We build assembly and test cells in which one person works at a bench. We need a small six-axis collaborative robot arm to load, turn and place parts beside that person, 1,000 a year.

1. It carries 3 kg at the tool face, gripper included, at a working radius of 620 mm from base axis to tool axis.
2. Every joint reaches 150°/s. The elbow turns at least 140° each way, the others at least 300°.
3. It returns to a taught point within 0.05 mm.
4. It works without a fence: no cable outside the arm, it stops when it touches someone, and it holds its pose when power fails.
5. One fitter can lift it: 20 kg at most.
6. The foot stands on our 160 mm square pads. These have four M6 threads on an 88 mm square, and two 6 mm dowels opposite each other on a 125 mm circle, one of them 62° anticlockwise from the cable side, seen from above. The plug may overhang on that side.
7. Our control box feeds it: 48 V, 20 A at most, 120 W in usual work, with a CAN bus and two torque-off lines. Its cable ends in a 12-pin heavy-duty plug, size 3A.
8. The tool face follows ISO 9409-1-50-4-M6. Our grippers take 24 V and RS485 through an eight-pin M8 plug.
9. From the tool end the operator can enable the arm, guide it by hand, record, replay and work the tool.
10. Dust and splashes: IP54.
11. Our workshop can change a joint's drive with hand tools.
12. Parts and assembly cost at most €4,500.
13. We have turning, milling, sheet metal work, printing, coating and assembly. Suppliers offer castings, forgings, extrusions, plastic and rubber mouldings, cut sheet, circuit boards, and catalogue drives and bearings.

# The design

**1. What the shoulder has to hold**

The worst steady case is the arm stretched out level. The payload alone asks 3 × 9.81 × 0.62 = 18 N m of the shoulder, J2. With the arm's own weight I estimate 58 N m, so most of the load is the arm itself. Every gram beyond the elbow counts, and the links are hollow aluminium.

**2. Links side by side**

The upper arm is 274 mm long and the forearm 230 mm. The wrist adds 116 mm, which makes 620 mm.

With both links in one plane, an elbow folded by 155° would leave 25° between them. Tubes of 79 and 68 mm would then overlap as far as (34 + 39.5 cos 25°) / sin 25° = 165 mm from the elbow. So the forearm runs 117 mm to the side of the upper arm. The wrist steps back by 116 mm, which puts J5 within 1 mm of the upper arm's plane, and a load under it hardly twists the upper arm. The price is that shoulder and wrist must be turned clear before the elbow reaches its ends.

A wrist with three crossing axes would need belts or bevel gears in the forearm. Three joints with equal drives, each offset from the last, need neither.

**3. Three drive sizes for six joints**

Each joint has a frameless motor, a strain wave gear of 101 to 1, a spring brake and two encoders round a hollow shaft. Planetary gears cost less, but their backlash would spoil the 0.05 mm. The cost aim limits the arm to three drive sizes and rules out torque sensors in the joints. Contact is read from motor current.

| Joint | Need, level with 3 kg | Joint, rated | Motor through gear at 70 % |
|---|---|---|---|
| J1, J2 | 58 N m at J2 (estimate); J1 is vertical and holds no weight | 64 N m | 1 × 101 × 0.7 = 71 N m |
| J3 | about 27 N m (estimate) | 31 N m | 35 N m |
| J4 to J6 | 5.5 kg × 9.81 × 0.116 = 6.3 N m | 10 N m | 18 N m |

J2 has little in hand. The next gear size is about 110 mm across and doesn't fit a 100 mm housing, and a wider housing would add weight. J2 gives 107 N m at peak for accelerating, at 1.5 times the motor's rated current, for as long as a thermistor in the winding allows.

At 180°/s the motors turn at 30 × 101 = 3,030 rpm. The J2 brake holds 1.2 × 101 = 121 N m at the joint, before friction helps it.

**4. A drive that comes out whole**

Motor, gear, brake and motor encoder form one cartridge. It slides into the housing from the output side and rests on a ledge. One ring of M3 screws clamps bearing, gear, plate and motor case to that ledge. At J2 there are twelve on an 84 mm circle, and each carries 107 / (0.042 × 12) = 212 N at peak.

The ledge's threads start 39.5 mm down the bore at J1 and J2, and lie 3 mm from its wall. They need a drilling jig and long tools. I accept that, because a split housing would add a seam to seal.

**5. Seams without flanges**

Bolted flanges would stand out beyond the links and catch sleeves. Instead, a spigot enters a socket 13 mm deep and is held by 10 to 16 radial countersunk M3 screws. Their cones sit 0.08 mm further in than the threads, so tightening draws the faces together. A 1.5 mm O-ring in a 1.2 mm groove is squeezed by 0.3 mm. A silicone band 8 mm wide hides the screws, and two pry slots open the seam again.

**6. Cables that twist inside the shafts**

The power pair and bus cable run through shaft bores of 15 mm at J1 and J2, and 10 mm beyond. Slip rings would wear and cost more. In the wrist, a full turn over 103 mm with wires 2.4 mm off centre asks √(103² + 15.1²) − 103 = 1.1 mm of extra length, which the wires have as slack. A slotted grommet in each drive board keeps the twist off the plugs.

**7. Housings, tubes and covers at 1,000 a year**

- The joint housings are tees with a curved blend and a hollow inside. Milling them from solid would waste most of the block, and 1,000 a year pays for casting tools. They are cored A356 castings with 4.5 mm walls, bored afterwards.
- The base is open below, so it is a gravity die casting whose core draws downward.
- The two tubes are round, so they are turned from 6061 and need no tool of their own.
- Caps and elbow cover are moulded ABS, with brass sleeves that take the screw load.

**8. The tool end**

The last joint turns a ring, and the tool flange screws to it from the tool side. The flange holds a board that makes 24 V and carries RS485 to the M8 socket. Five keys sit in the last joint's cap, 0.5 mm below its crest, so a flat surface doesn't press them.

**Making**

- Cast and machined: base, six joint housings, forearm elbow.
- Turned, most of them then drilled or milled: tubes, output flanges, bearing plates, motor cases, motor and output shafts, encoder carriers, cable liners, tool ring, tool flange.
- Moulded: caps and elbow cover in ABS, keypad and cable grommets in silicone.
- Cut: panels, gaskets and tool grommet by die, floor plate and encoder shields by laser, bands from hose.
- Bought: gears, motors, brakes, encoders, bearings, seals, connectors, screws, and circuit boards to our drawings.

**Assembly**

1. Bond stator and rotor, press on the bearings, and close the motor case with its bearing plate.
2. Slide the gear's cam on, turn the rotor until the flats enter, then press it home. Tie the cartridge with two M2 screws and add brake, motor encoder ring and both readers.
3. Screw the cartridge into its housing. Add output seal, output flange and hollow shaft, then joint encoder ring and drive board.
4. Join the links from the base outward, threading each length of harness with its plugs on.
5. Fit the tool end, then grommets, caps, cover, floor plate and bands.

For service, the same screws come out in reverse. Panels and gaskets are stuck on, and may need renewing.

**Check against the brief**

1. Payload and radius: 620 mm met. 3 kg is to be tested under full load: the estimate is 58 against 64 N m. With the tool pointing partly outward, the load's lever grows by about 40 mm, or 1.2 N m. J3 is as close, at about 28 against 31 N m. Both sums must be redone with weighed parts before release.
2. Speed: met, 180°/s. Travel: met, ±155° at the elbow, with shoulder and wrist turned clear, and ±360° elsewhere, but for J2 on a bench. There the elbow's axis would reach 274 − 135 = 139 mm below the mounting face. This stays open until the buyer says whether the joint's own travel is enough. There are no hard stops, so the controller works out from the joint encoders how near the links are, and stops the arm before they meet. Beside people, the speed limit in point 4 comes first.
3. Repeatability: to be tested. One count of the 20-bit joint encoder is 2π × 620 / 2²⁰ = 0.004 mm at the tool.
4. Working beside people: no outside cable, met. Holding by brakes: met, 121 against 59 N m at J2, 61 against 28 at J3 and 30 against 7.5 in the wrist. Stopping on contact is to be tested, since gear friction hides light touches from the motor current. At 180°/s J1 alone moves the stretched arm's tool, 620 mm out and 128 mm aside, at π × 0.633 = 2.0 m/s, so the controller must hold both tool and elbow to 0.25 m/s, which is 22.6°/s at J1 with the arm stretched. That limit isn't in the model yet. Before release, contact forces measured on the arm set the final limit. Until then nobody works within the arm's reach.
5. Mass: met, 16.5 kg.
6. Pad: met. Bolt holes lie on the 88 mm square, dowel holes on the 125 mm circle at 62°. The foot is 127 mm wide, and the connector's open lever reaches 95 mm from the base axis.
7. Supply: connector, bus and torque-off lines met. The first fuse is 15 A, so path planning must stay below that. 120 W is to be tested.
8. Tool face and socket: met, four M6 on a 50 mm circle, a 63 mm spigot and an eight-pin M8.
9. Five commands: met, one key each.
10. IP54: to be tested. The output seals have a thin section and are made to order.
11. Drive change: met. Screws hold each joint together, but the output seal has to be levered out before the drive, and renewed.
12. Cost: not costed. Three drive sizes, no torque sensors, turned tubes and catalogue drives serve it. Suppliers' quotes and our hours must be added up first.
13. Processes: met but for grinding, which the motor shaft's cam seat needs for its h6 and neither list offers. Either a grinding shop is found, or turning must be shown to hold h6.

design.py (build123d, millimetres) builds the pieces and their assembly, and ends with product, the parts list, where each made piece names the folder of its shop programs. Its other words: bodies: what moves as one, the first standing still; joins: how the copies of a body hold; joints: a tree, each at 0 in the pose drawn; couples: gears, screws, belts and cables; cables: drawn only; order: each copy with the way it comes from, and how far; show: about six seconds of the product at work; stands: false if it is held, hung or bolted down; mounted: what a wall, door or bench holds; yearly: how many are made in a year; spec: the ratings, loads, sizes and flows of such a product; drives: what moves each axis; tools: tool points with their payload; unit: two parts of one bought reducer or screw; tolerances: datums, sizes and fits that matter, by piece. Part 1 of 3:

FILE: design.py
"""Six-axis collaborative arm: 3 kg payload, 620 mm working radius, 48 V."""

import functools
import math
from collections import defaultdict

from build123d import *


sin, cos, tan = (lambda a, f=f: f(math.radians(a)) for f in (math.sin, math.cos, math.tan))
UP, DOWN = (Align.CENTER, Align.CENTER, Align.MIN), (Align.CENTER, Align.CENTER, Align.MAX)


class Sizes:
    """A set of named sizes."""

    def __init__(self, **sizes):
        vars(self).update(sizes)


# ---- Axes
SHOULDER_HEIGHT = 135  # mounting face to J2
SHOULDER_OFFSET = 129  # J1 to the upper arm's centre line
UPPER_ARM, FOREARM = 274, 230
ELBOW_OFFSET = 117  # upper arm's centre line back to the forearm's
WRIST_OFFSET = 116  # forearm to J5, and J4 to J6
TOOL_OFFSET = 105  # J5 to the tool face
SHOULDER_LEAN, ELBOW_BEND, WRIST_TURN = 35, 62.5, 90
WRIST_TILT = 90 + SHOULDER_LEAN - ELBOW_BEND  # keeps J5 level
TRAVEL, ELBOW_TRAVEL, SPEED, RATIO = 360, 155, 180, 101

# ---- Fits
SLIP, SEAM_PLAY, PRESS, BEARING_PRESS, BOND = 0.03, 0.08, 0.02, 0.01, 0.05  # on the diameter
PILOT_PLAY, BEARING_BOND = 0.01, 0.02  # of the seats that centre a cam in its gear
LEAD_IN = 0.5
M3, M3_CLEAR, M3_SINK, M3_DEPTH = 3, 3.4, 6.72, 8.5  # screws and pillars go in with threadlocker, but for those that pass through ABS
M2, M2_CLEAR, M2_SEAT, M2_DEPTH = 2, 2.2, 4.2, 6.5

# ---- Seams: a spigot in a socket, a ring of countersunk screws and a clocking pin, all under a silicone band
GAP = 0.5  # between two links that turn
BAND_WIDTH, BAND_THICK = 8, 1  # the bands on the tubes are as wide as those at the joints
BAND_STRETCH = 0.6  # a band's bore is this much under its seat
SOCKET_DEPTH, SOCKET_SHOULDER = 13, 2.5
SCREW_ROW, SEAM_THREAD = 4, 7  # from the socket's mouth, and depth of the blind tapped holes
DRAW, SEAM_SINK = 0.08, 6.8  # the countersinks lie this much further in than their threads, so that the cones draw the faces tight
SCREW_LAND, SEAL_STEP, RAMP = 7, 0.8, 20  # the O-ring passes clear of the holes, and a ramp leads it into a narrower bore
RAMP_END = SCREW_LAND + SEAL_STEP / tan(RAMP)
CORD, CORD_ROW, GROOVE_WIDTH, GROOVE_DEPTH = 1.5, 10.6, 2, 1.2  # a greased O-ring on each spigot
PIN_D, PIN_LENGTH, PIN_PROUD, NOTCH_WIDTH, NOTCH_DEPTH = 3, 8, 3.5, 3.1, 6.5
PRY_WIDTH, PRY_DEPTH = 5, 1.2  # two slots in each socket's mouth, to lever the seam apart

# ---- Housings and caps
WALL, CORNER, CAP_WALL = 4.5, 2, 2.5
SLANT = 26  # of the seam under each cap
CROWN, RECESS, RECESS_SLOPE, PANEL_THICK, PANEL_RIM = 4, 3, 1.8, 1, 2.5  # bevel's height, depth of the sunk face and width of its wall, its panel, and the land round it
PANEL_NOTCH = (6, 2)  # to lift a panel by
GASKET_THICK, GASKET_GAP = 3, 2  # foam, free and squeezed
LEAD_NOTCH = 9  # in the ledge that carries the drive, to let the leads pass as the drive goes in
DIMPLE_D, DIMPLE_DEPTH = 7, 0.6  # in a cap's sunk face: the sprue's stub lies in it, clear of the panel
TAB_ANGLES = [corner + side for corner in (45, 135, 225, 315) for side in (-6, 6)]  # ribs that carry a push on a cap into its housing
TAB_THICK, TAB_WIDTH, TAB_REACH = 1.2, 6, 5
WELL_D, WELL_FLOOR = 6.4, 2  # for a cap's screws, under its panel
SLEEVE_D, SLEEVE_BORE, SLEEVE_PRESS = 4.5, 3.2, 0.05  # a brass sleeve in each well's floor takes the screw's load off the ABS

# ---- Drives, from the output face rearward
NAVE_FRONT, SHAFT_FRONT, WEB_FRONT, GEAR_FRONT, HUB_END = -10, -6, -3, 4, 6  # output flange: its nave, the stop for the shaft, its web, and the end of its hub
LINER_LENGTH, LINER_SEAT, LINER_PRESS = 4, 3, 0.1
SEAL_WIDTH, SEAL_PRESS, LIP_PRESS = 4, 0.2, 0.4
CAM_FLATS, CAM_LAND = 12, 8  # the flats are longer than the land that the cam is pressed on, so they clock it while it still slides
BRIM_PILOT, CASE_PILOT, BEARING_LIP = 1.2, 1.5, 1
PLATE_FLANGE, CASE_FLANGE, CASE_WALL = 3, 3.5, 3
TIE_ANGLES, TIE_SINK, CLOCK_ANGLE = (0, 180), 2.1, 270  # two screws tie case, plate and gear into a cartridge; a pin clocks that in the ledge's keyway
CLOCK_EDGE = 1.5 * PIN_D  # from that pin's centre to the case's rim
WINDING_ROOM, WASHER_HIGH, WASHER_FREE, BRAKE_SPIGOT, BRAKE_REGISTER = 1, 1.5, 2.3, 1.5, 2
MOTOR_LEAD_ANGLE, LEAD_WINDOW = 90, 6
LEAD_SPREAD, LEAD_ROOM = 2, 4.2  # the brake's and the motor encoder's leads leave this many degrees to each side of a joint's lead_angle, and stand out this far when bent rearward
PILLAR_ANGLES, BRAKE_ANGLES, BRAKE_SCREW, BRAKE_THREAD = (60, 180, 300), (30, 150, 270), 30, 6

# ---- Encoders, from the brake's back rearward
SHIELD_THICK, MOTOR_RING_Z, TAIL_Z, CARRIER_TOP, JOINT_RING_Z = 1, 1.5, 10.5, 13, 21
RING_HUB, RING_RIM, RING_BORE_LENGTH, RING_WALL, SET_SCREW_Z = 3.5, 4, 5.5, 4, 1.7
READER_HIGH, READER_WIDTH, READER_GAP, PEG_D, PEG_LENGTH, PEG_SPACING = 5, 12, 0.3, 2, 2, 8
MOTOR_READER, JOINT_READER = Sizes(angle=240, z=4.5), Sizes(angle=120, z=CARRIER_TOP)
SLOT_WIDTH, SLOT_CORNER = READER_WIDTH + 0.4, 3  # in the carrier, for the motor's reader
BOARD_LIFT, BOARD_THICK = 10, 1.6
GROMMET_HOLE, GROMMET_D, GROMMET_SLOT, GROMMET_HEAD, GROMMET_REACH = 12, 14.5, 1.4, 2, 3.8

# Sealed ball bearings: bore, outside, width and outside of the inner ring
B6801, B6803, B6804, B6805 = (Sizes(number=number, bore=bore, d=d, width=width, ring_d=ring_d) for number, bore, d, width, ring_d in
                              ((6801, 12, 21, 5, 14.9), (6803, 17, 26, 5, 19.9), (6804, 20, 32, 7, 23.8), (6805, 25, 37, 7, 28.8)))


def joint_size(**sizes):
    """The sizes of one joint, with the stations along its axis; z = 0 is the housing's output face."""
    j = Sizes(**sizes)
    j.lip, j.seal_bore = j.d - 2 * BAND_THICK, j.socket - 2 * SEAL_STEP
    j.spline_d, j.spline_bore, j.brim_bore, j.bolt_circle = j.gear_d - 20, j.pitch_d + 0.1, j.gear_d - 14, j.gear_d - 6
    j.hub_d, j.mouth_d, j.dish_d, j.rim_d = j.gear_d - 8, j.gear_d + 2, j.spline_circle + 7, j.gear_d - 0.3
    j.shaft_d, j.tube_seat, j.liner_d, j.nave_d = j.bearing.bore, j.tail.bore, j.tube_bore + 5, j.tube_bore + 10
    j.case_d, j.case_pilot, j.cam_hub, j.collar_d = j.stator_d + 2 * CASE_WALL, j.stator_d + 3, j.shaft_d + 5, j.shaft_d + 2.5
    j.hub_bore, j.hub_flats, j.ledge_bore, j.register_d = j.shaft_d - 1, j.shaft_d - 1.8, j.case_d + 1, j.brake_d - 4
    j.z_race = GEAR_FRONT + j.spline_width
    j.z_brim = j.z_race + j.race_width
    j.z_plate = j.z_brim + j.brim
    j.z_case = j.z_plate + PLATE_FLANGE
    j.z_ledge = j.z_case + CASE_FLANGE
    j.z_ledge_back = j.z_ledge + j.ledge
    j.z_collar = j.z_case - WINDING_ROOM
    j.z_front_bearing = j.z_collar - j.bearing.width
    j.z_cam_land = j.z_front_bearing - CAM_LAND
    j.z_seal = j.z_front_bearing - BEARING_LIP
    j.z_stack = j.z_case + j.winding
    j.z_rear_bearing = j.z_stack + j.stack + j.winding + WINDING_ROOM
    j.z_brake = j.z_rear_bearing + j.bearing.width + WASHER_HIGH + BRAKE_SPIGOT
    j.z_carrier = j.z_brake + j.brake_length
    j.z_board = j.z_carrier + CARRIER_TOP + BOARD_LIFT
    j.z_posts = j.z_board + BOARD_THICK
    j.z_leads = j.z_rear_bearing - LEAD_WINDOW / 2 - 0.5
    j.screw_seat = BRAKE_SCREW - BRAKE_THREAD - j.brake_length
    j.clock_r = j.rim_d / 2 - CLOCK_EDGE
    j.keyway_r = j.clock_r + PIN_D / 2 + 0.5
    j.reader_r, j.slot_r = (j.ring_d + j.brake_d) / 4 + 1, j.ring_d / 2 - 3
    j.notch_angles = [MOTOR_LEAD_ANGLE, j.lead_angle] if j.ledge_bore < j.brake_d + 2 * LEAD_ROOM else [MOTOR_LEAD_ANGLE]  # each between two of the gear's screws
    return j


# Drive boards: outline, circle that the underside keeps clear for the encoder ring's hub, circles of pillars and sockets, pitches of the power and motor sockets
ARM_BOARD = Sizes(name="Arm", d=70, clear=26, pillar_r=24, socket_r=29, pitch=5, motor_pitch=3.5)
WRIST_BOARD = Sizes(name="Wrist", d=60, clear=21, pillar_r=20.5, socket_r=24, pitch=3, motor_pitch=3)
SOCKETS = {"power in": (29, 0), "power out": (331, 0), "motor": (112, 0), "bore bus": (208, 0), "branch bus": (0, 9), "motor encoder": (243, 0), "joint encoder": (154, 0),
           "brake": (275, 0), "winding": (80, -1), "keys": (270, 9)}  # angle, and how far inside the circle

# A barrel is round (d) at its output. flat and corner: its half widths half way to the rim and at the rim. From "socket" on
LARGE = joint_size(name="Large", d=100, rim=139, flat=(51, 46), corner=(52.5, 49.5), seam=104, panel=(30.5, 34),
                   socket=88, seam_screws=16, gear=20, gear_d=90, gear_screws=12, gear_screw=35, ledge=9, pitch_d=50.8, spline_width=7.5, spline_circle=62, spline_screws=16,
                   race_bore=54, race_width=18.5, brim=3, stator_d=70, stack=14, winding=5, stator_bore=51, rotor_bore=40, bearing=B6805, shaft_bore=19, seal_d=37,
                   tube_d=18, tube_bore=15, tube_press=0.05, cam_press=0.045, washer_thick=0.5, tail=B6803, brake_d=66, brake_length=16, brake_r=26.5, ring_d=40, lead_angle=MOTOR_READER.angle, board=ARM_BOARD,
                   rated=64, peak=107, motor_torque=1, motor_amps=8.4, brake_torque=1.2)
MEDIUM = joint_size(name="Medium", d=90, rim=141, flat=(46.5, 42), corner=(48, 45), seam=103, panel=(28, 31),
                    socket=79, seam_screws=12, gear=17, gear_d=80, gear_screws=12, gear_screw=35, ledge=9, pitch_d=43.2, spline_width=6.5, spline_circle=54, spline_screws=12,
                    race_bore=45, race_width=17, brim=3, stator_d=60, stack=10, winding=4.5, stator_bore=43, rotor_bore=33, bearing=B6804, shaft_bore=15, seal_d=32,
                    tube_d=13, tube_bore=10, tube_press=0.04, cam_press=0.045, washer_thick=0.45, tail=B6801, brake_d=66, brake_length=14, brake_r=26.5, ring_d=40, lead_angle=MOTOR_READER.angle, board=ARM_BOARD,
                    rated=31, peak=70, motor_torque=0.5, motor_amps=5.5, brake_torque=0.6)
SMALL = joint_size(name="Small", d=81, rim=132, flat=(42, 37.5), corner=(43.5, 40.5), seam=98, panel=(25, 28),
                   socket=70, seam_screws=10, gear=14, gear_d=70, gear_screws=8, gear_screw=30, ledge=7.5, pitch_d=35.6, spline_width=6, spline_circle=44, spline_screws=8,
                   race_bore=38, race_width=15, brim=2.5, stator_d=50, stack=8, winding=4, stator_bore=35, rotor_bore=26, bearing=B6803, shaft_bore=13.5, seal_d=28,
                   tube_d=12.5, tube_bore=10, tube_press=0.04, cam_press=0.035, washer_thick=0.35, tail=B6801, brake_d=54, brake_length=14, brake_r=21.5, ring_d=32, lead_angle=MOTOR_READER.angle - 6, board=WRIST_BOARD,
                   rated=10, peak=36, motor_torque=0.25, motor_amps=3.4, brake_torque=0.3)
GEAR_EFFICIENCY = 0.7
LAST = Sizes(**vars(SMALL) | {"seam": 92})  # J6, whose cap reaches further down
ELBOW_BARREL = Sizes(d=MEDIUM.d, rim=104.5, flat=(46.5, 43), corner=(47.5, 46), panel=MEDIUM.panel)

# Each tee: its barrel, the seam on its branch, where the two axes cross, how far the branch reaches, the blend's width and the branch's flare
SHOULDER_TEE = Sizes(barrel=LARGE, branch=MEDIUM, cross=60, reach=63.5, blend=14, flare=8)
BASE_TEE = Sizes(barrel=LARGE, branch=LARGE, cross=63, reach=SHOULDER_OFFSET - SHOULDER_TEE.cross - GAP, blend=11, flare=0)
ELBOW_TEE = Sizes(barrel=MEDIUM, branch=MEDIUM, cross=60, reach=65.5, blend=13, flare=8)
FOREARM_TEE = Sizes(barrel=ELBOW_BARREL, branch=SMALL, cross=ELBOW_OFFSET - ELBOW_TEE.cross - GAP - BAND_WIDTH, reach=60, blend=7.5, flare=6)
WRIST_CROSS = 56
WRIST_TEE = Sizes(barrel=SMALL, branch=SMALL, cross=WRIST_CROSS, reach=WRIST_OFFSET - WRIST_CROSS - GAP, blend=12, flare=3)
LAST_TEE = Sizes(**vars(WRIST_TEE) | {"barrel": LAST})

UPPER_TUBE = Sizes(seam=MEDIUM, length=UPPER_ARM - SHOULDER_TEE.reach - ELBOW_TEE.reach, waist=79, bore=70, end_bore=62)
FORE_TUBE = Sizes(seam=SMALL, length=FOREARM - FOREARM_TEE.reach - WRIST_TEE.reach, waist=68, bore=60, end_bore=53)

# Each cap: its joint, the height of its rim, and the posts that it is screwed to
LARGE_CAP = Sizes(joint=LARGE, rim=LARGE.rim, post=20, keys=False)
MEDIUM_CAP = Sizes(joint=MEDIUM, rim=MEDIUM.rim, post=30, keys=False)
SMALL_CAP = Sizes(joint=SMALL, rim=SMALL.rim, post=30, keys=False)
KEYPAD_CAP = Sizes(joint=LAST, rim=140, post=35, keys=True)
KEY_PITCH, KEY_ANGLES = 16.5, (30, 150, 210, 330)
KEY_SPOTS = [(0, 0), *((KEY_PITCH * cos(a), KEY_PITCH * sin(a)) for a in KEY_ANGLES)]  # enable, hand guiding, record, replay, tool
KEY_D, KEY_HOLE, KEY_PROUD, KEY_WEB, CUP_D, CUP_WALL, KEYPAD_SQUEEZE = 10, 10.8, 1.5, 0.6, 14.8, 1.2, 0.7
KEYPAD_ROOF, KEYPAD_WELL = 3.5, 1.8  # the cap's thickness over the keypad, and the depth of its screws' wells
PLUNGER_D, PLUNGER_GAP, SWITCH_HIGH, BUTTON_BOARD_D, KEYS_SOCKET = 3, 0.8, 2, 50, 19

COVER_SKIRT = 3.5  # of the elbow's cover
COVER_BORE, COVER_PILOT, END_WALL, COVER_SCREW_R = 30, 3, 6, 21  # it is piloted in the elbow's end wall and screwed to it
COVER_GASKET = (60, 52)  # round its pilot and screws

# ---- Base
BASE_TOP = SHOULDER_HEIGHT - BASE_TEE.cross - GAP
FOOT, FOOT_THICK = (63, 74), 9  # half widths across flats and corners
FLARE = [(FOOT_THICK, 61, 71), (20, 56.5, 63), (34, 53, 56), (49, 50.8, 51.6), (BASE_TOP - BAND_WIDTH, LARGE.d / 2, LARGE.d / 2)]  # height, flat, corner
POCKET_WALL, POCKET_RADIUS, DRAFT = 33, 6, 2
BOLT, BOLT_LENGTH, BOLT_SPACING, BOLT_HOLE, BOLT_SEAT, BOLT_SEAT_DEPTH = 6, 20, 88, 6.6, 12, 0.5
BOLT_GRIP = FOOT_THICK - BOLT_SEAT_DEPTH
BASE_ROOM = (47.5, 44)  # half widths at the floor
FLOOR_D, FLOOR_THICK, FLOOR_RECESS, FLOOR_SCREW_R, FLOOR_SCREW_ANGLES = 115, 1.5, 3.5, 53.5, (20, 110, 200, 290)
FLOOR_GASKET, FLOOR_REBATE = (100.5, 94), 101
DOWEL_D, DOWEL_DEPTH, DOWEL_R, DOWEL_ANGLES = 6, 6, 62.5, (62, 242)
PAD_X, PAD_WIDTH, PAD_TOP, INLET_Z, INLET_HOLE, INLET_SCREWS = 61.5, 42, 39, 24, 21, 30  # for a size 3A heavy-duty bulkhead housing
INLET_FLANGE, INLET_BODY, INLET_LENGTH, PIVOT, LEVER_STUD = (40, 28, 3.5), 21, 23, (18.5, -4), 3

# ---- Tool end. The face follows ISO 9409-1-50-4-M6
TOOL_FACE = WRIST_CROSS - TOOL_OFFSET
TOOL_SEAM, TOOL_BOSS, TOOL_BOSS_HIGH, TOOL_RECESS, TOOL_RECESS_DEPTH = -9.5, 63, 7, 31.5, 6
TOOL_CIRCLE, TOOL_THREAD, TOOL_THREAD_DEPTH, TOOL_DOWEL = 50, 6, 10, 6
TOOL_ROOM, TOOL_FLOOR, TOOL_PILOT, TOOL_RAMP = 62.4, -35, 6, 1.5
TOOL_SCREWS, TOOL_SCREW_CIRCLE, TOOL_SCREW_SINK, TOOL_SCREW_THREAD = 8, 72, 7.5, 6.8
PORT_Z, PORT_FLAT, PORT_FLAT_HIGH, PORT_THREAD = -30, 37.5, 12, 8
TOOL_BOARD_D, TOOL_BOARD_Z, TOOL_PILLAR_ANGLES = 54, TOOL_FLOOR + BOARD_LIFT, (0, 120, 240)
TOOL_SOCKETS = {"power": (5, 15), "bus": (2, -18), "port": (-15, 0)}  # their mouths, which all face -x
POWER_PEG, POWER_PEG_D = 4.7, 3  # the Micro-Fit socket's peg, from its mouth


# ---- Sketches and skins that several pieces share

def half_section(*corners):
    """The half section of a round piece, to revolve about Z. Corners are (diameter, z) or (diameter, z, chamfer)."""
    spots, points = [Vector(c[0] / 2, 0, c[1]) for c in corners], []
    for k, (corner, spot) in enumerate(zip(corners, spots)):
        neighbours = (spots[k - 1], spots[(k + 1) % len(spots)])
        points += [spot + (other - spot).normalized() * corner[2] for other in neighbours] if len(corner) > 2 else [spot]
    return Face(Wire.make_polygon(points))


def polar(r, angle, z=0):
    return Vector(r * cos(angle), r * sin(angle), z)


def spaced(count):
    """Angles of a screw circle; 0, where the clocking pin sits, lies between two of them."""
    return [360 * (k + 0.5) / count for k in range(count)]


def around(r, angles, z=0):
    return [Pos(polar(r, a, z)) for a in angles]


def radial(r, angles, z):
    """Places on a round face, each with its z pointing outward."""
    return [Location(Plane(polar(r, a, z), x_dir=(0, 0, 1), z_dir=polar(1, a))) for a in angles]


def loop(points):
    return Wire([Edge.make_spline(points, periodic=True, parameters=list(range(len(points) + 1)))])


def rounded_square(flat, corner, z=0, inset=0, start=180):
    """A smooth outline with these half widths across its flats and its corners."""
    return Face(loop([polar(flat + (corner - flat) * sin(2 * a) ** 2 - inset, a, z) for a in range(start, start + 360, 10)]))


def barrel_radius(barrel, z, angle):
    t = z / barrel.rim
    flat, corner = (barrel.d / 2 * (1 - t) * (1 - 2 * t) + 4 * middle * t * (1 - t) + rim * t * (2 * t - 1) for middle, rim in (barrel.flat, barrel.corner))
    return flat + (corner - flat) * sin(2 * angle) ** 2


def barrel_section(barrel, z, inset=0):
    return rounded_square(barrel_radius(barrel, z, 0), barrel_radius(barrel, z, 45), z, inset)


def barrel_sections(barrel, low, high, inset=0):
    return [barrel_section(barrel, low + (high - low) * k / 4, inset) for k in range(5)]


@functools.cache
def tee_skin(tee, stock=0):
    """The barrel, and the branch that flows out of it as far as its band; stock lengthens the barrel at both ends."""
    def on_barrel(a, spread=1):
        angle, z = 86 * spread * cos(a), tee.cross + (tee.branch.d / 2 + tee.blend) * spread * sin(a)
        return polar(barrel_radius(tee.barrel, z, angle), angle, z)

    def flow_line(a):
        outward = Vector(0, cos(a), sin(a))
        start, end = Vector(tee.reach - BAND_WIDTH, 0, tee.cross) + outward * (tee.branch.d / 2), on_barrel(a)
        pull = 0.38 * (end - start).length
        line = Edge.make_bezier(start, start + (outward * sin(tee.flare) - Vector(cos(tee.flare), 0, 0)) * pull, end - (on_barrel(a, 1.01) - end).normalized() * pull, end)
        return [line.position_at(k / 4) for k in range(5)]

    blend = Shell.make_loft([loop(list(ring)) for ring in zip(*map(flow_line, range(90, 450, 6)))]).face()
    mouth, root = (Wire([e]) for e in blend.edges().filter_by(lambda e: e.is_closed).sort_by(SortBy.LENGTH))
    *ends, side = Solid.make_loft([s.outer_wire() for s in barrel_sections(tee.barrel, -stock, tee.barrel.rim + stock)]).faces().sort_by(SortBy.AREA)
    return Solid(Shell([side.make_holes([root]), blend, Face(mouth), *ends]))


def branch_plane(tee):
    """The mouth of the branch's socket, z pointing out of it."""
    return Plane((tee.reach, 0, tee.cross), x_dir=(0, 0, 1), z_dir=(1, 0, 0))


def slant_plane(j, lift=0):
    """The housing's rear face, or a plane that much above it."""
    return Plane((0, 0, j.seam), x_dir=(cos(SLANT), 0, sin(SLANT)), z_dir=(-sin(SLANT), 0, cos(SLANT))).offset(lift)


def seam_point(j, angle, inset=0):
    """Where the barrel meets the slanted face."""
    z = j.seam
    for _ in range(6):
        spot = polar(barrel_radius(j, z, angle) - inset, angle, z)
        z = j.seam + spot.X * tan(SLANT)
    return Vector(spot.X, spot.Y, z)


def seam_outline(j, inset):
    return Face(loop([slant_plane(j).to_local_coords(seam_point(j, a, inset)) for a in range(0, 360, 10)]))


def throat(seam):
    """The cast bore behind a socket."""
    return seam.socket - 2 * SOCKET_SHOULDER


def pry_angles(seam):
    """Across the socket, each between two screws."""
    return [360 * (seam.seam_screws // 4) / seam.seam_screws + half for half in (0, 180)]


@functools.cache
def socket_cut(seam):
    """What is machined out of a lip whose mouth is at z = 0: the stepped socket, the screws' holes, the pin's notch and the pry slots.."""
    over = 0.04
    with BuildPart() as cut:
        revolve(half_section((0, 0), (seam.socket + 2 * LEAD_IN, 0), (seam.socket, -LEAD_IN), (seam.socket, -SCREW_LAND), (seam.seal_bore, -RAMP_END), (seam.seal_bore, -SOCKET_DEPTH),
                             (0, -SOCKET_DEPTH)), axis=Axis.Z)
        with Locations(radial(seam.lip / 2 + over, spaced(seam.seam_screws), -SCREW_ROW - DRAW)):
            Cylinder(M3_CLEAR / 2, 8, align=DOWN)
            Cone(M3_CLEAR / 2, SEAM_SINK / 2 + over, (SEAM_SINK - M3_CLEAR) / 2 + over, align=DOWN)
        with Locations((seam.lip / 2 - 2, 0, 0)):
            Box(8, NOTCH_WIDTH, NOTCH_DEPTH, align=DOWN)
        with PolarLocations(seam.lip / 2 - 2, 2, pry_angles(seam)[0]):
            Box(8, PRY_WIDTH, PRY_DEPTH, align=DOWN)
    return cut.part


def sealing_land(bore, mouth, way, length, row):
    """Corners of a spigot's tip, with the O-ring's groove; lengths count from its root at z = mouth."""
    d, root, near, far = bore - SEAM_PLAY, bore - 2 * GROOVE_DEPTH, row - GROOVE_WIDTH / 2, row + GROOVE_WIDTH / 2
    return [(d, mouth + way * near), (root, mouth + way * near), (root, mouth + way * far), (d, mouth + way * far), (d, mouth + way * length, LEAD_IN)]


def spigot(seam, mouth, way, length):
    """Corners of a seam's spigot from its root to its tip; its cone stays short of the socket's ramp."""
    d, short = seam.socket - SEAM_PLAY, 0.3
    return [(d, mouth), (d, mouth + way * (SCREW_LAND - short)), (seam.seal_bore - SEAM_PLAY, mouth + way * (RAMP_END - short)), *sealing_land(seam.seal_bore, mouth, way, length, CORD_ROW)]


@functools.cache
def tee_room(tee):
    """The cast hollow of a tee, with the ledge and sleeve that carry the drive.."""
    j, seam = tee.barrel, tee.branch
    wide = seam.d - 2 * WALL - 2
    with BuildPart() as branch:
        revolve(half_section((0, 1), (throat(seam), 1), (throat(seam), -SOCKET_DEPTH - 3), (wide, -SOCKET_DEPTH - 7), (wide, -tee.reach), (0, -tee.reach)), axis=Axis.Z)
    with BuildPart() as room:
        add(branch_plane(tee) * branch.part)
        if tee is FOREARM_TEE:
            floor, ceiling = SOCKET_DEPTH - BAND_WIDTH + 3, j.rim - COVER_SKIRT - END_WALL
            loft([barrel_section(j, floor, WALL + CORNER), barrel_section(j, floor + CORNER, WALL)])
            loft(barrel_sections(j, floor + CORNER, ceiling - CORNER, WALL))
            loft([barrel_section(j, ceiling - CORNER, WALL), barrel_section(j, ceiling, WALL + CORNER)])
        else:
            floor = j.z_ledge_back
            Cylinder(j.gear_d / 2 + WALL, floor, align=UP, mode=Mode.SUBTRACT)
            loft([barrel_section(j, floor, WALL + CORNER), barrel_section(j, floor + CORNER, WALL)])
            loft(barrel_sections(j, floor + CORNER, j.rim + 5, WALL))
            with Locations(around(j.ledge_bore / 2, j.notch_angles, j.z_ledge - 3)):
                Cylinder(LEAD_NOTCH / 2, j.ledge + 4, align=UP)
    return room.part


def drive_pocket(j):
    """Corners of the bores for the output seal, the gear and the motor case, from the output face inward."""
    seal_floor = GAP + SEAL_WIDTH
    return [(j.mouth_d + 2 * LEAD_IN, 0), (j.mouth_d, LEAD_IN), (j.mouth_d, seal_floor), (j.gear_d + 2 * LEAD_IN, seal_floor), (j.gear_d, seal_floor + LEAD_IN),
            (j.gear_d, j.z_ledge), (j.ledge_bore, j.z_ledge), (j.ledge_bore, j.z_ledge_back)]


# ---- Castings

def base_section(flat, corner, z, inset=0):
    return rounded_square(flat, corner, z, inset, start=135)


def base_pocket():
    """Clears one corner of the flare for a mounting bolt."""
    with BuildPart() as pocket:
        with BuildSketch(Plane.XY.offset(FOOT_THICK)):
            with Locations((POCKET_WALL + 1, POCKET_WALL + 1)):
                RectangleRounded(60, 60, POCKET_RADIUS, align=Align.MIN)
        with BuildSketch(Plane.XY.offset(BASE_TOP + 2)):
            with Locations((POCKET_WALL + 1 - (BASE_TOP - FOOT_THICK) * tan(DRAFT / 2),) * 2):
                RectangleRounded(63, 63, POCKET_RADIUS + 1, align=Align.MIN)
        loft()
    return pocket.part


@functools.cache
def base_skin():
    """Foot, flare, bolt pockets and the inlet's pad."""
    with BuildPart() as skin:
        loft([base_section(flat, corner, z) for z, flat, corner in FLARE])
        with PolarLocations(0, 4):
            add(base_pocket(), mode=Mode.SUBTRACT)
        lean = (PAD_TOP - FOOT_THICK) * tan(DRAFT)
        for z, width in ((FOOT_THICK, PAD_WIDTH + 2 * lean), (PAD_TOP, PAD_WIDTH)):
            with BuildSketch(Plane.XY.offset(z)):
                RectangleRounded(PAD_X, width, 3, align=(Align.MAX, Align.CENTER))
        loft()
        loft([base_section(*FOOT, 0), base_section(*FOOT, FOOT_THICK, FOOT_THICK * tan(DRAFT))])
    return skin.part


def base_room_sections(low=0, high=BASE_TOP - SOCKET_DEPTH):
    top = BASE_TOP - SOCKET_DEPTH
    return [base_section(*(w + (throat(LARGE) / 2 - w) * z / top for w in BASE_ROOM), z) for z in (low, high)]


def inlet_plane():
    return Plane((-PAD_X, 0, INLET_Z), x_dir=(0, -1, 0), z_dir=(-1, 0, 0))


def make_base():
    with BuildPart() as base:
        add(base_skin())
        with Locations((0, 0, BASE_TOP)):
            Cylinder(LARGE.lip / 2, BAND_WIDTH, align=DOWN)
            add(socket_cut(LARGE), mode=Mode.SUBTRACT)
        loft(base_room_sections(), mode=Mode.SUBTRACT)
        Cylinder(FLOOR_D / 2 + 0.25, FLOOR_RECESS, align=UP, mode=Mode.SUBTRACT)
        Cylinder(FLOOR_REBATE / 2, FLOOR_RECESS + GASKET_GAP, align=UP, mode=Mode.SUBTRACT)
        with Locations(around(FLOOR_SCREW_R, FLOOR_SCREW_ANGLES, FLOOR_RECESS)):
            Cylinder(M3 / 2, M3_DEPTH, align=UP, mode=Mode.SUBTRACT)
        with Locations(around(DOWEL_R, DOWEL_ANGLES)):
            Cylinder(DOWEL_D / 2, DOWEL_DEPTH, align=UP, mode=Mode.SUBTRACT)
        with Locations((0, 0, FOOT_THICK)):
            with GridLocations(BOLT_SPACING, BOLT_SPACING, 2, 2):
                Cylinder(BOLT_HOLE / 2, FOOT_THICK, align=DOWN, mode=Mode.SUBTRACT)
                Cylinder(BOLT_SEAT / 2, BOLT_SEAT_DEPTH, align=DOWN, mode=Mode.SUBTRACT)
        with Locations(inlet_plane()):
            Cylinder(INLET_HOLE / 2, 20, align=DOWN, mode=Mode.SUBTRACT)
            with GridLocations(INLET_SCREWS, 0, 2, 1):
                Cylinder(M3 / 2, M3_DEPTH, align=DOWN, mode=Mode.SUBTRACT)
    return base.part


def make_housing(tee):
    """A joint's housing: the drive goes in at z = 0, the cap closes the slanted rear, and the next link plugs into the branch."""
    j, seam = tee.barrel, tee.branch
    with BuildPart() as housing:
        add(tee_skin(tee))
        split(bisect_by=slant_plane(j), keep=Keep.BOTTOM)
        with Locations(branch_plane(tee)):
            Cylinder(seam.lip / 2, BAND_WIDTH, align=DOWN)
        add(tee_room(tee), mode=Mode.SUBTRACT)
        revolve(half_section((0, 0), *drive_pocket(j), (0, j.z_ledge_back)), axis=Axis.Z, mode=Mode.SUBTRACT)
        with Locations(around(j.bolt_circle / 2, spaced(j.gear_screws), j.z_ledge)):
            Cylinder(M3 / 2, j.ledge, align=UP, mode=Mode.SUBTRACT)
        with Locations(Location((0, 0, j.z_ledge), (0, 0, CLOCK_ANGLE))):  # the keyway
            Box(j.keyway_r, NOTCH_WIDTH, j.ledge, align=(Align.MIN, Align.CENTER, Align.MIN), mode=Mode.SUBTRACT)
        add(branch_plane(tee) * socket_cut(seam), mode=Mode.SUBTRACT)
    return housing.part


ELBOW_MOUTH = Plane((0, 0, -BAND_WIDTH), x_dir=(1, 0, 0), z_dir=(0, 0, -1))
ELBOW_END = ELBOW_BARREL.rim - COVER_SKIRT


def make_forearm_elbow():
    """Turns the forearm off J3's output flange; it holds only the harness."""
    tee = FOREARM_TEE
    with BuildPart() as elbow:
        add(tee_skin(tee))
        split(bisect_by=Plane.XY.offset(ELBOW_END), keep=Keep.BOTTOM)
        for mouth, seam in ((ELBOW_MOUTH, MEDIUM), (branch_plane(tee), tee.branch)):
            with Locations(mouth):
                Cylinder(seam.lip / 2, BAND_WIDTH, align=DOWN)
        add(tee_room(tee), mode=Mode.SUBTRACT)
        Cylinder(throat(MEDIUM) / 2, 10, align=UP, mode=Mode.SUBTRACT)
        with Locations((0, 0, ELBOW_END)):
            Cylinder(COVER_BORE / 2, END_WALL, align=DOWN, mode=Mode.SUBTRACT)
            Cone(COVER_BORE / 2, COVER_BORE / 2 + LEAD_IN, LEAD_IN, align=DOWN, mode=Mode.SUBTRACT)
            with Locations(around(COVER_SCREW_R, PILLAR_ANGLES)):
                Cylinder(M3 / 2, END_WALL, align=DOWN, mode=Mode.SUBTRACT)
        for mouth, seam in ((ELBOW_MOUTH, MEDIUM), (branch_plane(tee), tee.branch)):
            add(mouth * socket_cut(seam), mode=Mode.SUBTRACT)
    return elbow.part


# ---- Turned pieces

TUBE_SPIGOT = SOCKET_DEPTH - 0.3  # a tube stops on its shoulder


def make_tube(tube):
    """A waisted link with a spigot at each end, thick enough for blind holes; z = 0 is the lower shoulder."""
    seam, top = tube.seam, tube.length
    with BuildPart() as link:
        with BuildSketch(Plane.XZ):
            with BuildLine():
                ThreePointArc((seam.d / 2, 0), (tube.waist / 2, top / 2), (seam.d / 2, top))
                Polyline((seam.d / 2, top), (tube.bore / 2, top), (tube.bore / 2, 0), (seam.d / 2, 0))
            make_face()
        revolve(axis=Axis.Z)
        for mouth, way in ((0, -1), (top, 1)):
            revolve(half_section((tube.end_bore, mouth), *spigot(seam, mouth, way, TUBE_SPIGOT), (tube.end_bore, mouth + way * TUBE_SPIGOT, LEAD_IN)), axis=Axis.Z)
            with Locations(radial(seam.socket / 2, spaced(seam.seam_screws), mouth + way * SCREW_ROW)):
                Cylinder(M3 / 2, SEAM_THREAD, align=DOWN, mode=Mode.SUBTRACT)
            with Locations(radial(seam.socket / 2, [0], mouth + way * SCREW_ROW)):
                Cylinder((PIN_D - PRESS) / 2, PIN_LENGTH - PIN_PROUD, align=DOWN, mode=Mode.SUBTRACT)
    return link.part


def flange_hub(j, front):
    """Corners of an output flange from its front face through the dish, the seats of liner, shaft and grease seal and the gear's pilot to the output seal's track."""
    liner, seal, land = NAVE_FRONT + LINER_SEAT, GEAR_FRONT - SEAL_WIDTH, j.tube_bore + 0.6  # the land lies back from the cables
    return [(j.dish_d, front, LEAD_IN), (j.dish_d, WEB_FRONT), (j.nave_d, WEB_FRONT), (j.nave_d, NAVE_FRONT), (j.liner_d, NAVE_FRONT, 0.3), (j.liner_d, liner), (land, liner),
            (land, SHAFT_FRONT), (j.tube_seat, SHAFT_FRONT), (j.tube_seat, seal, 0.3), (j.seal_d, seal), (j.seal_d, GEAR_FRONT, LEAD_IN), (j.spline_d, GEAR_FRONT),
            (j.spline_d, HUB_END, LEAD_IN), (j.hub_d, HUB_END, 0.8), (j.hub_d, -GAP)]


def make_output_flange(j):
    """Screwed to the gear's output."""
    with BuildPart() as flange:
        revolve(half_section(*flange_hub(j, -GAP - SOCKET_DEPTH), *spigot(j, -GAP, -1, SOCKET_DEPTH)), axis=Axis.Z)
        with Locations(around(j.spline_circle / 2, spaced(j.spline_screws))):
            Cylinder(M3_CLEAR / 2, 2 * GEAR_FRONT, mode=Mode.SUBTRACT)
        with Locations(radial(j.socket / 2, spaced(j.seam_screws), -GAP - SCREW_ROW)):
            Cylinder(M3 / 2, SEAM_THREAD, align=DOWN, mode=Mode.SUBTRACT)
        with Locations(radial(j.socket / 2, [0], -GAP - SCREW_ROW)):
            Cylinder((PIN_D - PRESS) / 2, PIN_LENGTH - PIN_PROUD, align=DOWN, mode=Mode.SUBTRACT)
    return flange.part


def make_tool_ring():
    """J6's output flange, whose rim shows above the tool flange."""
    j, front = SMALL, TOOL_SEAM - TOOL_PILOT
    with BuildPart() as ring:
        revolve(half_section(*flange_hub(j, front), (j.d, -GAP, 0.3), (j.d, TOOL_SEAM, 0.2), (TOOL_ROOM - SEAM_PLAY, TOOL_SEAM),
                             *sealing_land(TOOL_ROOM, TOOL_SEAM, -1, TOOL_PILOT, TOOL_PILOT / 2)), axis=Axis.Z)
        with Locations(around(j.spline_circle / 2, spaced(j.spline_screws))):
            Cylinder(M3_CLEAR / 2, 2 * GEAR_FRONT, mode=Mode.SUBTRACT)
        with Locations(around(TOOL_SCREW_CIRCLE / 2, spaced(TOOL_SCREWS), TOOL_SEAM)):
            Cylinder(M3 / 2, TOOL_SCREW_THREAD, align=UP, mode=Mode.SUBTRACT)
        with Locations(around(TOOL_SCREW_CIRCLE / 2, [0], TOOL_SEAM)):
            Cylinder((PIN_D - PRESS) / 2, PIN_LENGTH - PIN_PROUD, align=UP, mode=Mode.SUBTRACT)
    return ring.part


def port_plane():
    return Plane((-PORT_FLAT, 0, PORT_Z), x_dir=(0, -1, 0), z_dir=(-1, 0, 0))


def make_tool_flange():
    step = TOOL_FACE + TOOL_BOSS_HIGH
    with BuildPart() as flange:
        revolve(half_section((0, TOOL_FLOOR), (TOOL_ROOM, TOOL_FLOOR), (TOOL_ROOM, TOOL_SEAM - TOOL_RAMP), (TOOL_ROOM + 2 * TOOL_RAMP * tan(RAMP), TOOL_SEAM), (SMALL.d, TOOL_SEAM, 0.2),
                             (SMALL.d, step, LEAD_IN), (TOOL_BOSS, step), (TOOL_BOSS, TOOL_FACE, LEAD_IN), (TOOL_RECESS, TOOL_FACE, LEAD_IN),
                             (TOOL_RECESS, TOOL_FACE + TOOL_RECESS_DEPTH), (0, TOOL_FACE + TOOL_RECESS_DEPTH)), axis=Axis.Z)
        with Locations(around(TOOL_CIRCLE / 2, spaced(4), TOOL_FACE)):
            Cylinder(TOOL_THREAD / 2, TOOL_THREAD_DEPTH, align=UP, mode=Mode.SUBTRACT)
        with Locations(around(TOOL_CIRCLE / 2, [180], TOOL_FACE)):
            Cylinder(TOOL_DOWEL / 2, TOOL_RECESS_DEPTH, align=UP, mode=Mode.SUBTRACT)
        with Locations(around(TOOL_SCREW_CIRCLE / 2, spaced(TOOL_SCREWS), step)):
            Cylinder(M3_CLEAR / 2, TOOL_SEAM - step, align=UP, mode=Mode.SUBTRACT)
            Cylinder(M3, TOOL_SCREW_SINK, align=UP, mode=Mode.SUBTRACT)
        with Locations(around(TOOL_SCREW_CIRCLE / 2, [0], TOOL_SEAM)):
            Cylinder(NOTCH_WIDTH / 2, PIN_PROUD + 1, align=DOWN, mode=Mode.SUBTRACT)
        with Locations(around(WRIST_BOARD.pillar_r, TOOL_PILLAR_ANGLES, TOOL_FLOOR)):
            Cylinder(M3 / 2, M3_DEPTH, align=DOWN, mode=Mode.SUBTRACT)
        with Locations(port_plane()):
            Box(SMALL.d, PORT_FLAT_HIGH, 5, align=UP, mode=Mode.SUBTRACT)
            Cylinder(PORT_THREAD / 2, 8, align=DOWN, mode=Mode.SUBTRACT)
    return flange.part


SHAFT_NECK, TAIL_SHOULDER = GEAR_FRONT - SEAL_WIDTH + 0.5, TAIL_Z - 0.5  # the output shaft stops on its end, and floats in its tail bearing


def make_output_shaft(j):
    """Pressed into the output flange, it carries the joint's angle back to its encoder and keeps the cables off the motor shaft.."""
    seat, tail = j.tube_seat + j.tube_press, j.tube_seat - PILOT_PLAY
    shoulder, end = j.z_carrier + TAIL_SHOULDER, j.z_carrier + JOINT_RING_Z
    with BuildPart() as shaft:
        revolve(half_section((j.tube_bore, SHAFT_FRONT, 0.3), (seat, SHAFT_FRONT, 0.3), (seat, SHAFT_NECK), (j.tube_d, SHAFT_NECK), (j.tube_d, shoulder), (tail, shoulder), (tail, end, 0.3),
                             (j.tube_bore, end, 0.3)), axis=Axis.Z)
    return shaft.part


def make_cable_liner(j):
    """Covers the edge of the output flange's nave, where the cables bend away."""
    d = j.liner_d + LINER_PRESS
    with BuildPart() as liner:
        revolve(half_section((j.tube_bore, 0), (d, 0, 0.3), (d, -LINER_LENGTH, 0.3), (j.tube_bore, -LINER_LENGTH, 1)), axis=Axis.Z)
    return liner.part


def make_motor_shaft(j):
    """Seats, from the front: the cam's sliding pilot and its press land, bearing, rotor, bearing, brake hub with encoder ring. Cam and hub each sit on two flats.."""
    front, end, rotor_end = GEAR_FRONT + 1, j.z_carrier + MOTOR_RING_Z + RING_BORE_LENGTH, j.z_stack + j.stack + 2
    cam, seat, rotor, hub = j.hub_bore + j.cam_press, j.shaft_d + BEARING_PRESS, j.rotor_bore - BOND, j.hub_bore - SLIP
    with BuildPart() as shaft:
        revolve(half_section((j.shaft_bore, front, 0.3), (hub, front, LEAD_IN), (hub, j.z_cam_land - LEAD_IN), (cam, j.z_cam_land), (cam, j.z_front_bearing),
                             (seat, j.z_front_bearing + LEAD_IN), (seat, j.z_collar), (j.collar_d, j.z_collar),
                             (j.collar_d, j.z_collar + 1.5), (rotor, j.z_collar + 1.5, LEAD_IN), (rotor, rotor_end), (j.rotor_bore + 2, rotor_end), (j.rotor_bore + 2, rotor_end + 2, 0.3),
                             (j.collar_d, rotor_end + 2), (j.collar_d, j.z_rear_bearing), (seat, j.z_rear_bearing), (seat, j.z_brake, 0.2), (hub, j.z_brake), (hub, end, 0.3),
                             (j.shaft_bore, end, 0.3)), axis=Axis.Z)
        for low, high in ((front, front + CAM_FLATS + 0.5), (j.z_brake, end)):
            with Locations(around((j.hub_flats - SLIP) / 2 + 1, (90, 270), low)):
                Box(j.shaft_d, 2, high - low, align=UP, mode=Mode.SUBTRACT)
    return shaft.part


def make_bearing_plate(j):
    """Piloted in the gear's brim, it centres the motor on the gear. Its nose holds the grease seal and the front bearing, which is bonded in to take the cam's thrust both ways.."""
    nose, nose_d, seat = j.z_seal - SEAL_WIDTH, j.seal_d + 4, j.bearing.d + BEARING_BOND
    disc, disc_front, ring, ring_back = j.brim_bore - PILOT_PLAY, j.z_plate - BRIM_PILOT, j.case_pilot - PILOT_PLAY, j.z_case + CASE_PILOT
    with BuildPart() as plate:
        revolve(half_section((j.seal_d, nose, 0.3), (nose_d, nose, 0.3), (nose_d, disc_front), (disc, disc_front, 0.3), (disc, j.z_plate), (j.rim_d, j.z_plate, 0.3), (j.rim_d, j.z_case, 0.3),
                             (ring, j.z_case), (ring, ring_back, 0.3), (j.stator_d - 2, ring_back), (j.stator_d - 2, j.z_collar), (seat, j.z_collar, LEAD_IN), (seat, j.z_front_bearing),
                             (j.bearing.d - 3, j.z_front_bearing), (j.bearing.d - 3, j.z_seal), (j.seal_d, j.z_seal)), axis=Axis.Z)
        for d, angles in ((M3_CLEAR, spaced(j.gear_screws)), (M2_CLEAR, TIE_ANGLES)):
            with Locations(around(j.bolt_circle / 2, angles, j.z_plate)):
                Cylinder(d / 2, PLATE_FLANGE, align=UP, mode=Mode.SUBTRACT)
    return plate.part


def make_motor_case(j):
    """A flanged cup for the stator. One bore in its bottom holds the rear bearing and the brake's spigot.."""
    bore, shoulder, seat, recess = j.stator_d + BOND, j.z_stack + j.stack, j.bearing.d + PILOT_PLAY, j.z_case + CASE_PILOT + 0.3
    with BuildPart() as case:
        revolve(half_section((j.case_pilot, j.z_case, 0.3), (j.rim_d, j.z_case, 0.3), (j.rim_d, j.z_ledge, LEAD_IN), (j.case_d, j.z_ledge), (j.case_d, j.z_brake, LEAD_IN), (seat, j.z_brake, 0.3),
                             (seat, j.z_rear_bearing, LEAD_IN), (j.stator_d - 2, j.z_rear_bearing), (j.stator_d - 2, shoulder), (bore, shoulder), (bore, recess, LEAD_IN),
                             (j.case_pilot, recess)), axis=Axis.Z)
        for d, angles in ((M3_CLEAR, spaced(j.gear_screws)), (M2_CLEAR, TIE_ANGLES)):
            with Locations(around(j.bolt_circle / 2, angles, j.z_case)):
                Cylinder(d / 2, CASE_FLANGE, align=UP, mode=Mode.SUBTRACT)
        with Locations(around(j.clock_r, [CLOCK_ANGLE], j.z_case)):
            Cylinder((PIN_D - PRESS) / 2, CASE_FLANGE, align=UP, mode=Mode.SUBTRACT)
        with Locations(around(j.bolt_circle / 2, TIE_ANGLES, j.z_ledge)):
            Cylinder(M2_SEAT / 2, TIE_SINK, align=DOWN, mode=Mode.SUBTRACT)
        with Locations(around(j.brake_r, BRAKE_ANGLES, j.z_brake)):
            Cylinder(M3 / 2, j.z_brake - j.z_rear_bearing, align=DOWN, mode=Mode.SUBTRACT)
        with Locations(radial(j.case_d / 2, [MOTOR_LEAD_ANGLE], j.z_leads)):
            Cylinder(LEAD_WINDOW / 2, CASE_WALL + 3, align=DOWN, mode=Mode.SUBTRACT)
    return case.part


def reader_seat(reader):
    """Where a reader stands on the carrier, x pointing outward."""
    return Rot(0, 0, reader.angle) * Pos(0, 0, reader.z)


def peg_spots(j):
    return [Pos(j.reader_r, side * PEG_SPACING / 2) for side in (-1, 1)]


def make_encoder_carrier(j):
    """Piloted on the brake, it holds the output shaft's tail bearing, both readers and the board's pillars."""
    skirt, register, room = 0.3 - BRAKE_REGISTER, j.register_d + SLIP, j.ring_d + 2
    seat, lip, boss, top = j.tail.d - BEARING_PRESS, j.tail.d - 3, j.tail.d + 4, TAIL_Z + j.tail.width
    with BuildPart() as carrier:
        revolve(half_section((register, skirt, 0.3), (j.brake_d, skirt, 0.3), (j.brake_d, CARRIER_TOP, LEAD_IN), (boss, CARRIER_TOP), (boss, top, 0.3), (seat, top, 0.3), (seat, TAIL_Z), (lip, TAIL_Z),
                             (lip, TAIL_Z - BEARING_LIP), (room, TAIL_Z - BEARING_LIP), (room, SHIELD_THICK), (register, SHIELD_THICK)), axis=Axis.Z)
        with BuildSketch(Plane(reader_seat(MOTOR_READER))):
            with Locations((j.slot_r, 0)):
                RectangleRounded(j.brake_d / 2, SLOT_WIDTH, SLOT_CORNER, align=(Align.MIN, Align.CENTER))
        extrude(amount=CARRIER_TOP - MOTOR_READER.z, mode=Mode.SUBTRACT)
        for reader in (MOTOR_READER, JOINT_READER):
            with Locations(reader_seat(reader)):
                with Locations(peg_spots(j)):
                    Cylinder(PEG_D / 2, 2 * PEG_LENGTH, align=DOWN, mode=Mode.SUBTRACT)
                with Locations((j.reader_r, 0)):
                    Cylinder(M2 / 2, M2_DEPTH, align=DOWN, mode=Mode.SUBTRACT)
        with Locations(around(j.brake_r, BRAKE_ANGLES, j.screw_seat)):
            Cylinder(M3_CLEAR / 2, j.screw_seat, align=DOWN, mode=Mode.SUBTRACT)
            Cylinder(M3, CARRIER_TOP - j.screw_seat, align=UP, mode=Mode.SUBTRACT)
        with Locations(around(j.board.pillar_r, PILLAR_ANGLES, CARRIER_TOP)):
            Cylinder(M3 / 2, M3_DEPTH, align=DOWN, mode=Mode.SUBTRACT)
    return carrier.part


# ---- Mouldings and cut sheet

def crown_sections(barrel, rim):
    return [barrel_section(barrel, rim), rounded_square(*barrel.panel, rim + CROWN, -PANEL_RIM)]


def recess_sections(barrel, rim):
    return [rounded_square(*barrel.panel, rim + CROWN - RECESS), rounded_square(*barrel.panel, rim + CROWN, -RECESS_SLOPE)]


@functools.cache
def cap_skin(barrel, low, rim):
    """The barrel's end with its bevel and sunk face, as one solid."""
    with BuildPart() as skin:
        loft(barrel_sections(barrel, low, rim))
        loft(crown_sections(barrel, rim))
        loft(recess_sections(barrel, rim), mode=Mode.SUBTRACT)
    return skin.part


@functools.cache
def cap_room(barrel, low, rim):
    """Its hollow, which follows the bevel up.."""
    ceiling, peak = rim + CROWN - RECESS - CAP_WALL, rim + CROWN - CAP_WALL + 0.1
    with BuildPart() as room:
        loft(barrel_sections(barrel, low, ceiling, CAP_WALL))
        loft([barrel_section(barrel, ceiling, CAP_WALL), rounded_square(*barrel.panel, peak, -PANEL_RIM - 1)])
        loft([rounded_square(*barrel.panel, ceiling, -CAP_WALL + 0.5), rounded_square(*barrel.panel, peak, -CAP_WALL)], mode=Mode.SUBTRACT)
    return room.part


def cap_seat(cap):
    """Height at which a cap's sleeves bear."""
    return cap.joint.z_posts + cap.post + BOARD_THICK * cap.keys

def cap_floor(cap):
    """Height of its sunk face."""
    return cap.rim + CROWN - RECESS


def sleeve_length(cap):
    """Those of the keypad's cap reach down between the keys."""
    return round(cap_floor(cap) - KEYPAD_WELL - cap_seat(cap), 1) if cap.keys else WELL_FLOOR


def rib_section(angle, z, near, far, thick):
    return Rot(0, 0, angle) * Pos((near + far) / 2, 0, z) * Face.make_rect(far - near, thick)


def cap_fittings(cap):
    """The screw bosses or the keypad's roof, and the ribs whose tips locate the cap in the housing.."""
    j, seat, floor, top = cap.joint, cap_seat(cap), cap_floor(cap) - 1, cap.rim - 0.5
    roots = {a: seam_point(j, a, WALL).Z for a in TAB_ANGLES}
    with BuildPart() as fittings:
        for a, root in roots.items():
            low, high = barrel_radius(j, root, a), barrel_radius(j, cap.rim, a)
            thick = TAB_THICK + 0.25 + 2 * (top - root) * tan(0.55)
            loft([rib_section(a, root - 2, low - WALL - TAB_WIDTH - 0.4, low - 1.2, TAB_THICK + 0.25), rib_section(a, top, high - WALL - TAB_WIDTH - 1.5, high - 1.8, thick),
                  rib_section(a, top + 2.4, j.panel[1] + 1.5, high - 8, thick + 0.05)], ruled=True)
        split(bisect_by=slant_plane(j, GASKET_GAP), keep=Keep.TOP)
        for a, root in roots.items():
            face = barrel_radius(j, root, a) - WALL
            loft([rib_section(a, root - TAB_REACH, face - TAB_WIDTH, face - 0.7, TAB_THICK), rib_section(a, root + 6, face - TAB_WIDTH - 0.3, face + 0.1, TAB_THICK + 0.22)])
        if cap.keys:
            with Locations((0, 0, floor)):
                Cone(BUTTON_BOARD_D / 2, BUTTON_BOARD_D / 2 + 1, KEYPAD_ROOF - 1, align=DOWN)
        else:
            with Locations(around(j.board.pillar_r, PILLAR_ANGLES, seat)):
                Cone(WELL_D / 2 + 1.6, WELL_D / 2 + 1.6 + (floor - seat) * tan(1.5), floor - seat, align=UP)
    return fittings.part


def sprue_spot(cap):
    """In the middle of the sunk face, or beside the key that sits there."""
    return Vector(0, KEY_PITCH * cap.keys, cap_floor(cap) - DIMPLE_DEPTH)


def cap_holes(cap):
    """Wells for the three screws, with the seats of their sleeves, the sprue's dimple, and holes for the keys.."""
    floor, well = cap_floor(cap), cap_seat(cap) + sleeve_length(cap)
    with BuildPart() as holes:
        with Locations(around(cap.joint.board.pillar_r, PILLAR_ANGLES, well)):
            Cone(WELL_D / 2, WELL_D / 2 + (floor - well) * tan(1), floor - well, align=UP)
            Cylinder((SLEEVE_D - SLEEVE_PRESS) / 2, KEYPAD_ROOF - KEYPAD_WELL if cap.keys else WELL_FLOOR, align=DOWN)
        with Locations(sprue_spot(cap)):
            Cone(DIMPLE_D / 2, DIMPLE_D / 2 + 3 * DIMPLE_DEPTH, DIMPLE_DEPTH, align=UP)
        if cap.keys:
            with Locations([(x, y, floor) for x, y in KEY_SPOTS]):
                Cone(KEY_HOLE / 2 - 0.06, KEY_HOLE / 2, KEYPAD_ROOF, align=DOWN)
    return holes.part


CAP_LOW = 55  # below every slanted seam


def make_cap(cap):
    j = cap.joint
    with BuildPart() as shell:
        add(cap_skin(j, CAP_LOW, cap.rim))
        add(cap_room(j, CAP_LOW - 1, cap.rim), mode=Mode.SUBTRACT)
        split(bisect_by=slant_plane(j, GASKET_GAP), keep=Keep.TOP)
        add(cap_fittings(cap))
        add(cap_holes(cap), mode=Mode.SUBTRACT)
    return shell.part


COVER_SCREW_SEAT = ELBOW_END + WELL_FLOOR


def cover_fittings():
    """The cover's pilot and three low bosses.."""
    d, top, tip = COVER_BORE - 0.2, ELBOW_BARREL.rim - 1, ELBOW_END - COVER_PILOT
    with BuildPart() as fittings:
        revolve(half_section((d - 3.4, top), (d + 0.1, top), (d - 0.1, tip, 0.4), (d - 3.1, tip)), axis=Axis.Z)
        with Locations(around(COVER_SCREW_R, PILLAR_ANGLES, ELBOW_END)):
            Cone(WELL_D / 2 + 1, WELL_D / 2 + 1.2, top - ELBOW_END, align=UP)
    return fittings.part


def cover_holes():
    with BuildPart() as holes:
        with Locations(around(COVER_SCREW_R, PILLAR_ANGLES, COVER_SCREW_SEAT)):
            Cone(WELL_D / 2, WELL_D / 2 + 0.1, ELBOW_BARREL.rim + CROWN - RECESS - COVER_SCREW_SEAT, align=UP)
            Cylinder((SLEEVE_D - SLEEVE_PRESS) / 2, WELL_FLOOR, align=DOWN)
    return holes.part


def make_elbow_cover():
    with BuildPart() as cover:
        add(cap_skin(ELBOW_BARREL, ELBOW_END, ELBOW_BARREL.rim))
        add(cap_room(ELBOW_BARREL, ELBOW_END - 1, ELBOW_BARREL.rim), mode=Mode.SUBTRACT)
        add(cover_fittings())
        add(cover_holes(), mode=Mode.SUBTRACT)
    return cover.part


def panel_outline(cap):
    width, depth = PANEL_NOTCH
    with BuildSketch() as outline:
        add(rounded_square(*cap.joint.panel, 0, 0.2))
        with Locations((cap.joint.panel[0], 0)):
            RectangleRounded(2 * depth, width, 1, mode=Mode.SUBTRACT)
    return outline.face()


def make_panel(cap):
    """Self-adhesive; it hides the cap's screws."""
    with BuildPart() as panel:
        extrude(panel_outline(cap), PANEL_THICK, dir=(0, 0, 1))
        if cap.keys:
            with Locations(KEY_SPOTS):
                Hole(KEY_HOLE / 2)
    return panel.part


KEYPAD_HIGH = cap_floor(KEYPAD_CAP) - KEYPAD_ROOF - cap_seat(KEYPAD_CAP) + KEYPAD_SQUEEZE
KEY_FOOT = KEYPAD_HIGH - KEYPAD_SQUEEZE - 0.6


def make_keypad():
    """Five keys, each on the web of a cup of its own, which is squeezed between the button board and the cap.."""
    bore, web, tip, top = CUP_D - 2 * CUP_WALL, KEY_FOOT - KEY_WEB, SWITCH_HIGH + PLUNGER_GAP, cap_floor(KEYPAD_CAP) + PANEL_THICK + KEY_PROUD - cap_seat(KEYPAD_CAP)
    with BuildPart() as key:
        revolve(half_section((0, top), (KEY_D - 0.3, top, LEAD_IN), (KEY_D, KEY_FOOT), (bore + 0.2, KEY_FOOT), (bore + 0.3, KEYPAD_HIGH), (CUP_D - 0.2, KEYPAD_HIGH), (CUP_D, 0), (bore, 0),
                             (bore - 0.2, web), (PLUNGER_D, web), (PLUNGER_D - 0.2, tip), (0, tip)), axis=Axis.Z)
    with BuildPart() as keypad:
        with Locations(KEY_SPOTS):
            add(key.part)
        with Locations([Rot(0, 0, a) * Pos(KEY_PITCH / 2, 0) for a in KEY_ANGLES]):
            Box(KEY_PITCH - CUP_D + CUP_WALL, 3, CUP_WALL, align=UP)
    return keypad.part


def gasket_outlines(j):
    return seam_outline(j, 0.3), seam_outline(j, WALL - 0.5)


def make_gasket(j):
    outer, inner = gasket_outlines(j)
    with BuildPart() as gasket:
        extrude(outer, GASKET_THICK, dir=(0, 0, 1))
        extrude(inner, GASKET_THICK, dir=(0, 0, 1), mode=Mode.SUBTRACT)
    return gasket.part


def make_ring_gasket(outer, inner):
    with BuildPart() as gasket:
        Cylinder(outer / 2, GASKET_THICK, align=UP)
        Hole(inner / 2)
    return gasket.part


def make_cable_grommet():
    """Its slot, narrower than any wire, takes the threaded harness from the side."""
    neck, barb, top = GROMMET_HOLE + 0.2, GROMMET_HOLE + 1.4, BOARD_THICK + GROMMET_HEAD
    with BuildPart() as grommet:
        revolve(half_section((0, -1.2), (barb, -1.2, 0.7), (barb, 0), (neck, 0), (neck, BOARD_THICK), (GROMMET_D, BOARD_THICK), (GROMMET_D, top, LEAD_IN), (0, top)), axis=Axis.Z)
        with Locations((0, -GROMMET_REACH, 0)):
            Box(GROMMET_SLOT, GROMMET_D, 10, align=(Align.CENTER, Align.MIN, Align.CENTER), mode=Mode.SUBTRACT)
    return grommet.part


def make_tool_grommet():
    """Pressed into the tool ring in place of a liner, it grips J6's wires where they turn with the tool.."""
    d = SMALL.liner_d + 0.6
    with BuildPart() as grommet:
        with BuildSketch():
            Circle(d / 2)
            with Locations((0, -GROMMET_REACH)):
                Rectangle(GROMMET_SLOT, d, align=(Align.CENTER, Align.MIN), mode=Mode.SUBTRACT)
        extrude(amount=LINER_LENGTH)
    return grommet.part


def make_band(seam):
    with BuildPart() as band:
        Cylinder(seam.d / 2, BAND_WIDTH, align=DOWN)
        Cylinder((seam.lip - BAND_STRETCH) / 2, BAND_WIDTH, align=DOWN, mode=Mode.SUBTRACT)
    return band.part


def make_floor_plate():
    """Closes the base from below.."""
    with BuildPart() as plate:
        Cylinder(FLOOR_D / 2, FLOOR_THICK, align=UP)
        with Locations(around(FLOOR_SCREW_R, FLOOR_SCREW_ANGLES)):
            Hole(M3_CLEAR / 2)
    return plate.part


def shield_sizes(j):
    return j.register_d - 0.4, j.collar_d + 1.5


def make_encoder_shield(j):
    """Soft steel between brake and encoders: it leads the flux that leaks along the motor shaft back into the brake's iron.."""
    outer, inner = shield_sizes(j)
    with BuildPart() as shield:
        Cylinder(outer / 2, SHIELD_THICK, align=UP)
        Hole(inner / 2)
        with Locations(around(j.brake_r, BRAKE_ANGLES)):
            Hole(M3_CLEAR / 2)
    return shield.part


# ---- Circuit boards

BOARD_HOLE = 3.2


def round_board(d, pillar_r, angles, hole=0):
    with BuildPart() as board:
        Cylinder(d / 2, BOARD_THICK, align=UP)
        with Locations(around(pillar_r, angles)):
            Hole(BOARD_HOLE / 2)
        if hole:
            Hole(hole / 2)
    return board.part


def make_drive_board(board):
    return round_board(board.d, board.pillar_r, PILLAR_ANGLES, GROMMET_HOLE)


def make_tool_board():
    with BuildPart() as board:
        add(round_board(TOOL_BOARD_D, WRIST_BOARD.pillar_r, TOOL_PILLAR_ANGLES))
        with Locations(Vector(TOOL_SOCKETS["power"]) + (POWER_PEG, 0)):
            Hole(POWER_PEG_D / 2)
    return board.part


def make_button_board():
    return round_board(BUTTON_BOARD_D, WRIST_BOARD.pillar_r, PILLAR_ANGLES)


def roller_track(j, play):
    """Corners of the crossed rollers' square envelope, on their outer side."""
    d, middle = j.gear_d - 16 + play, j.z_race + j.race_width / 2
    return [(d, middle - 3), (d + 6, middle), (d, middle + 3)]
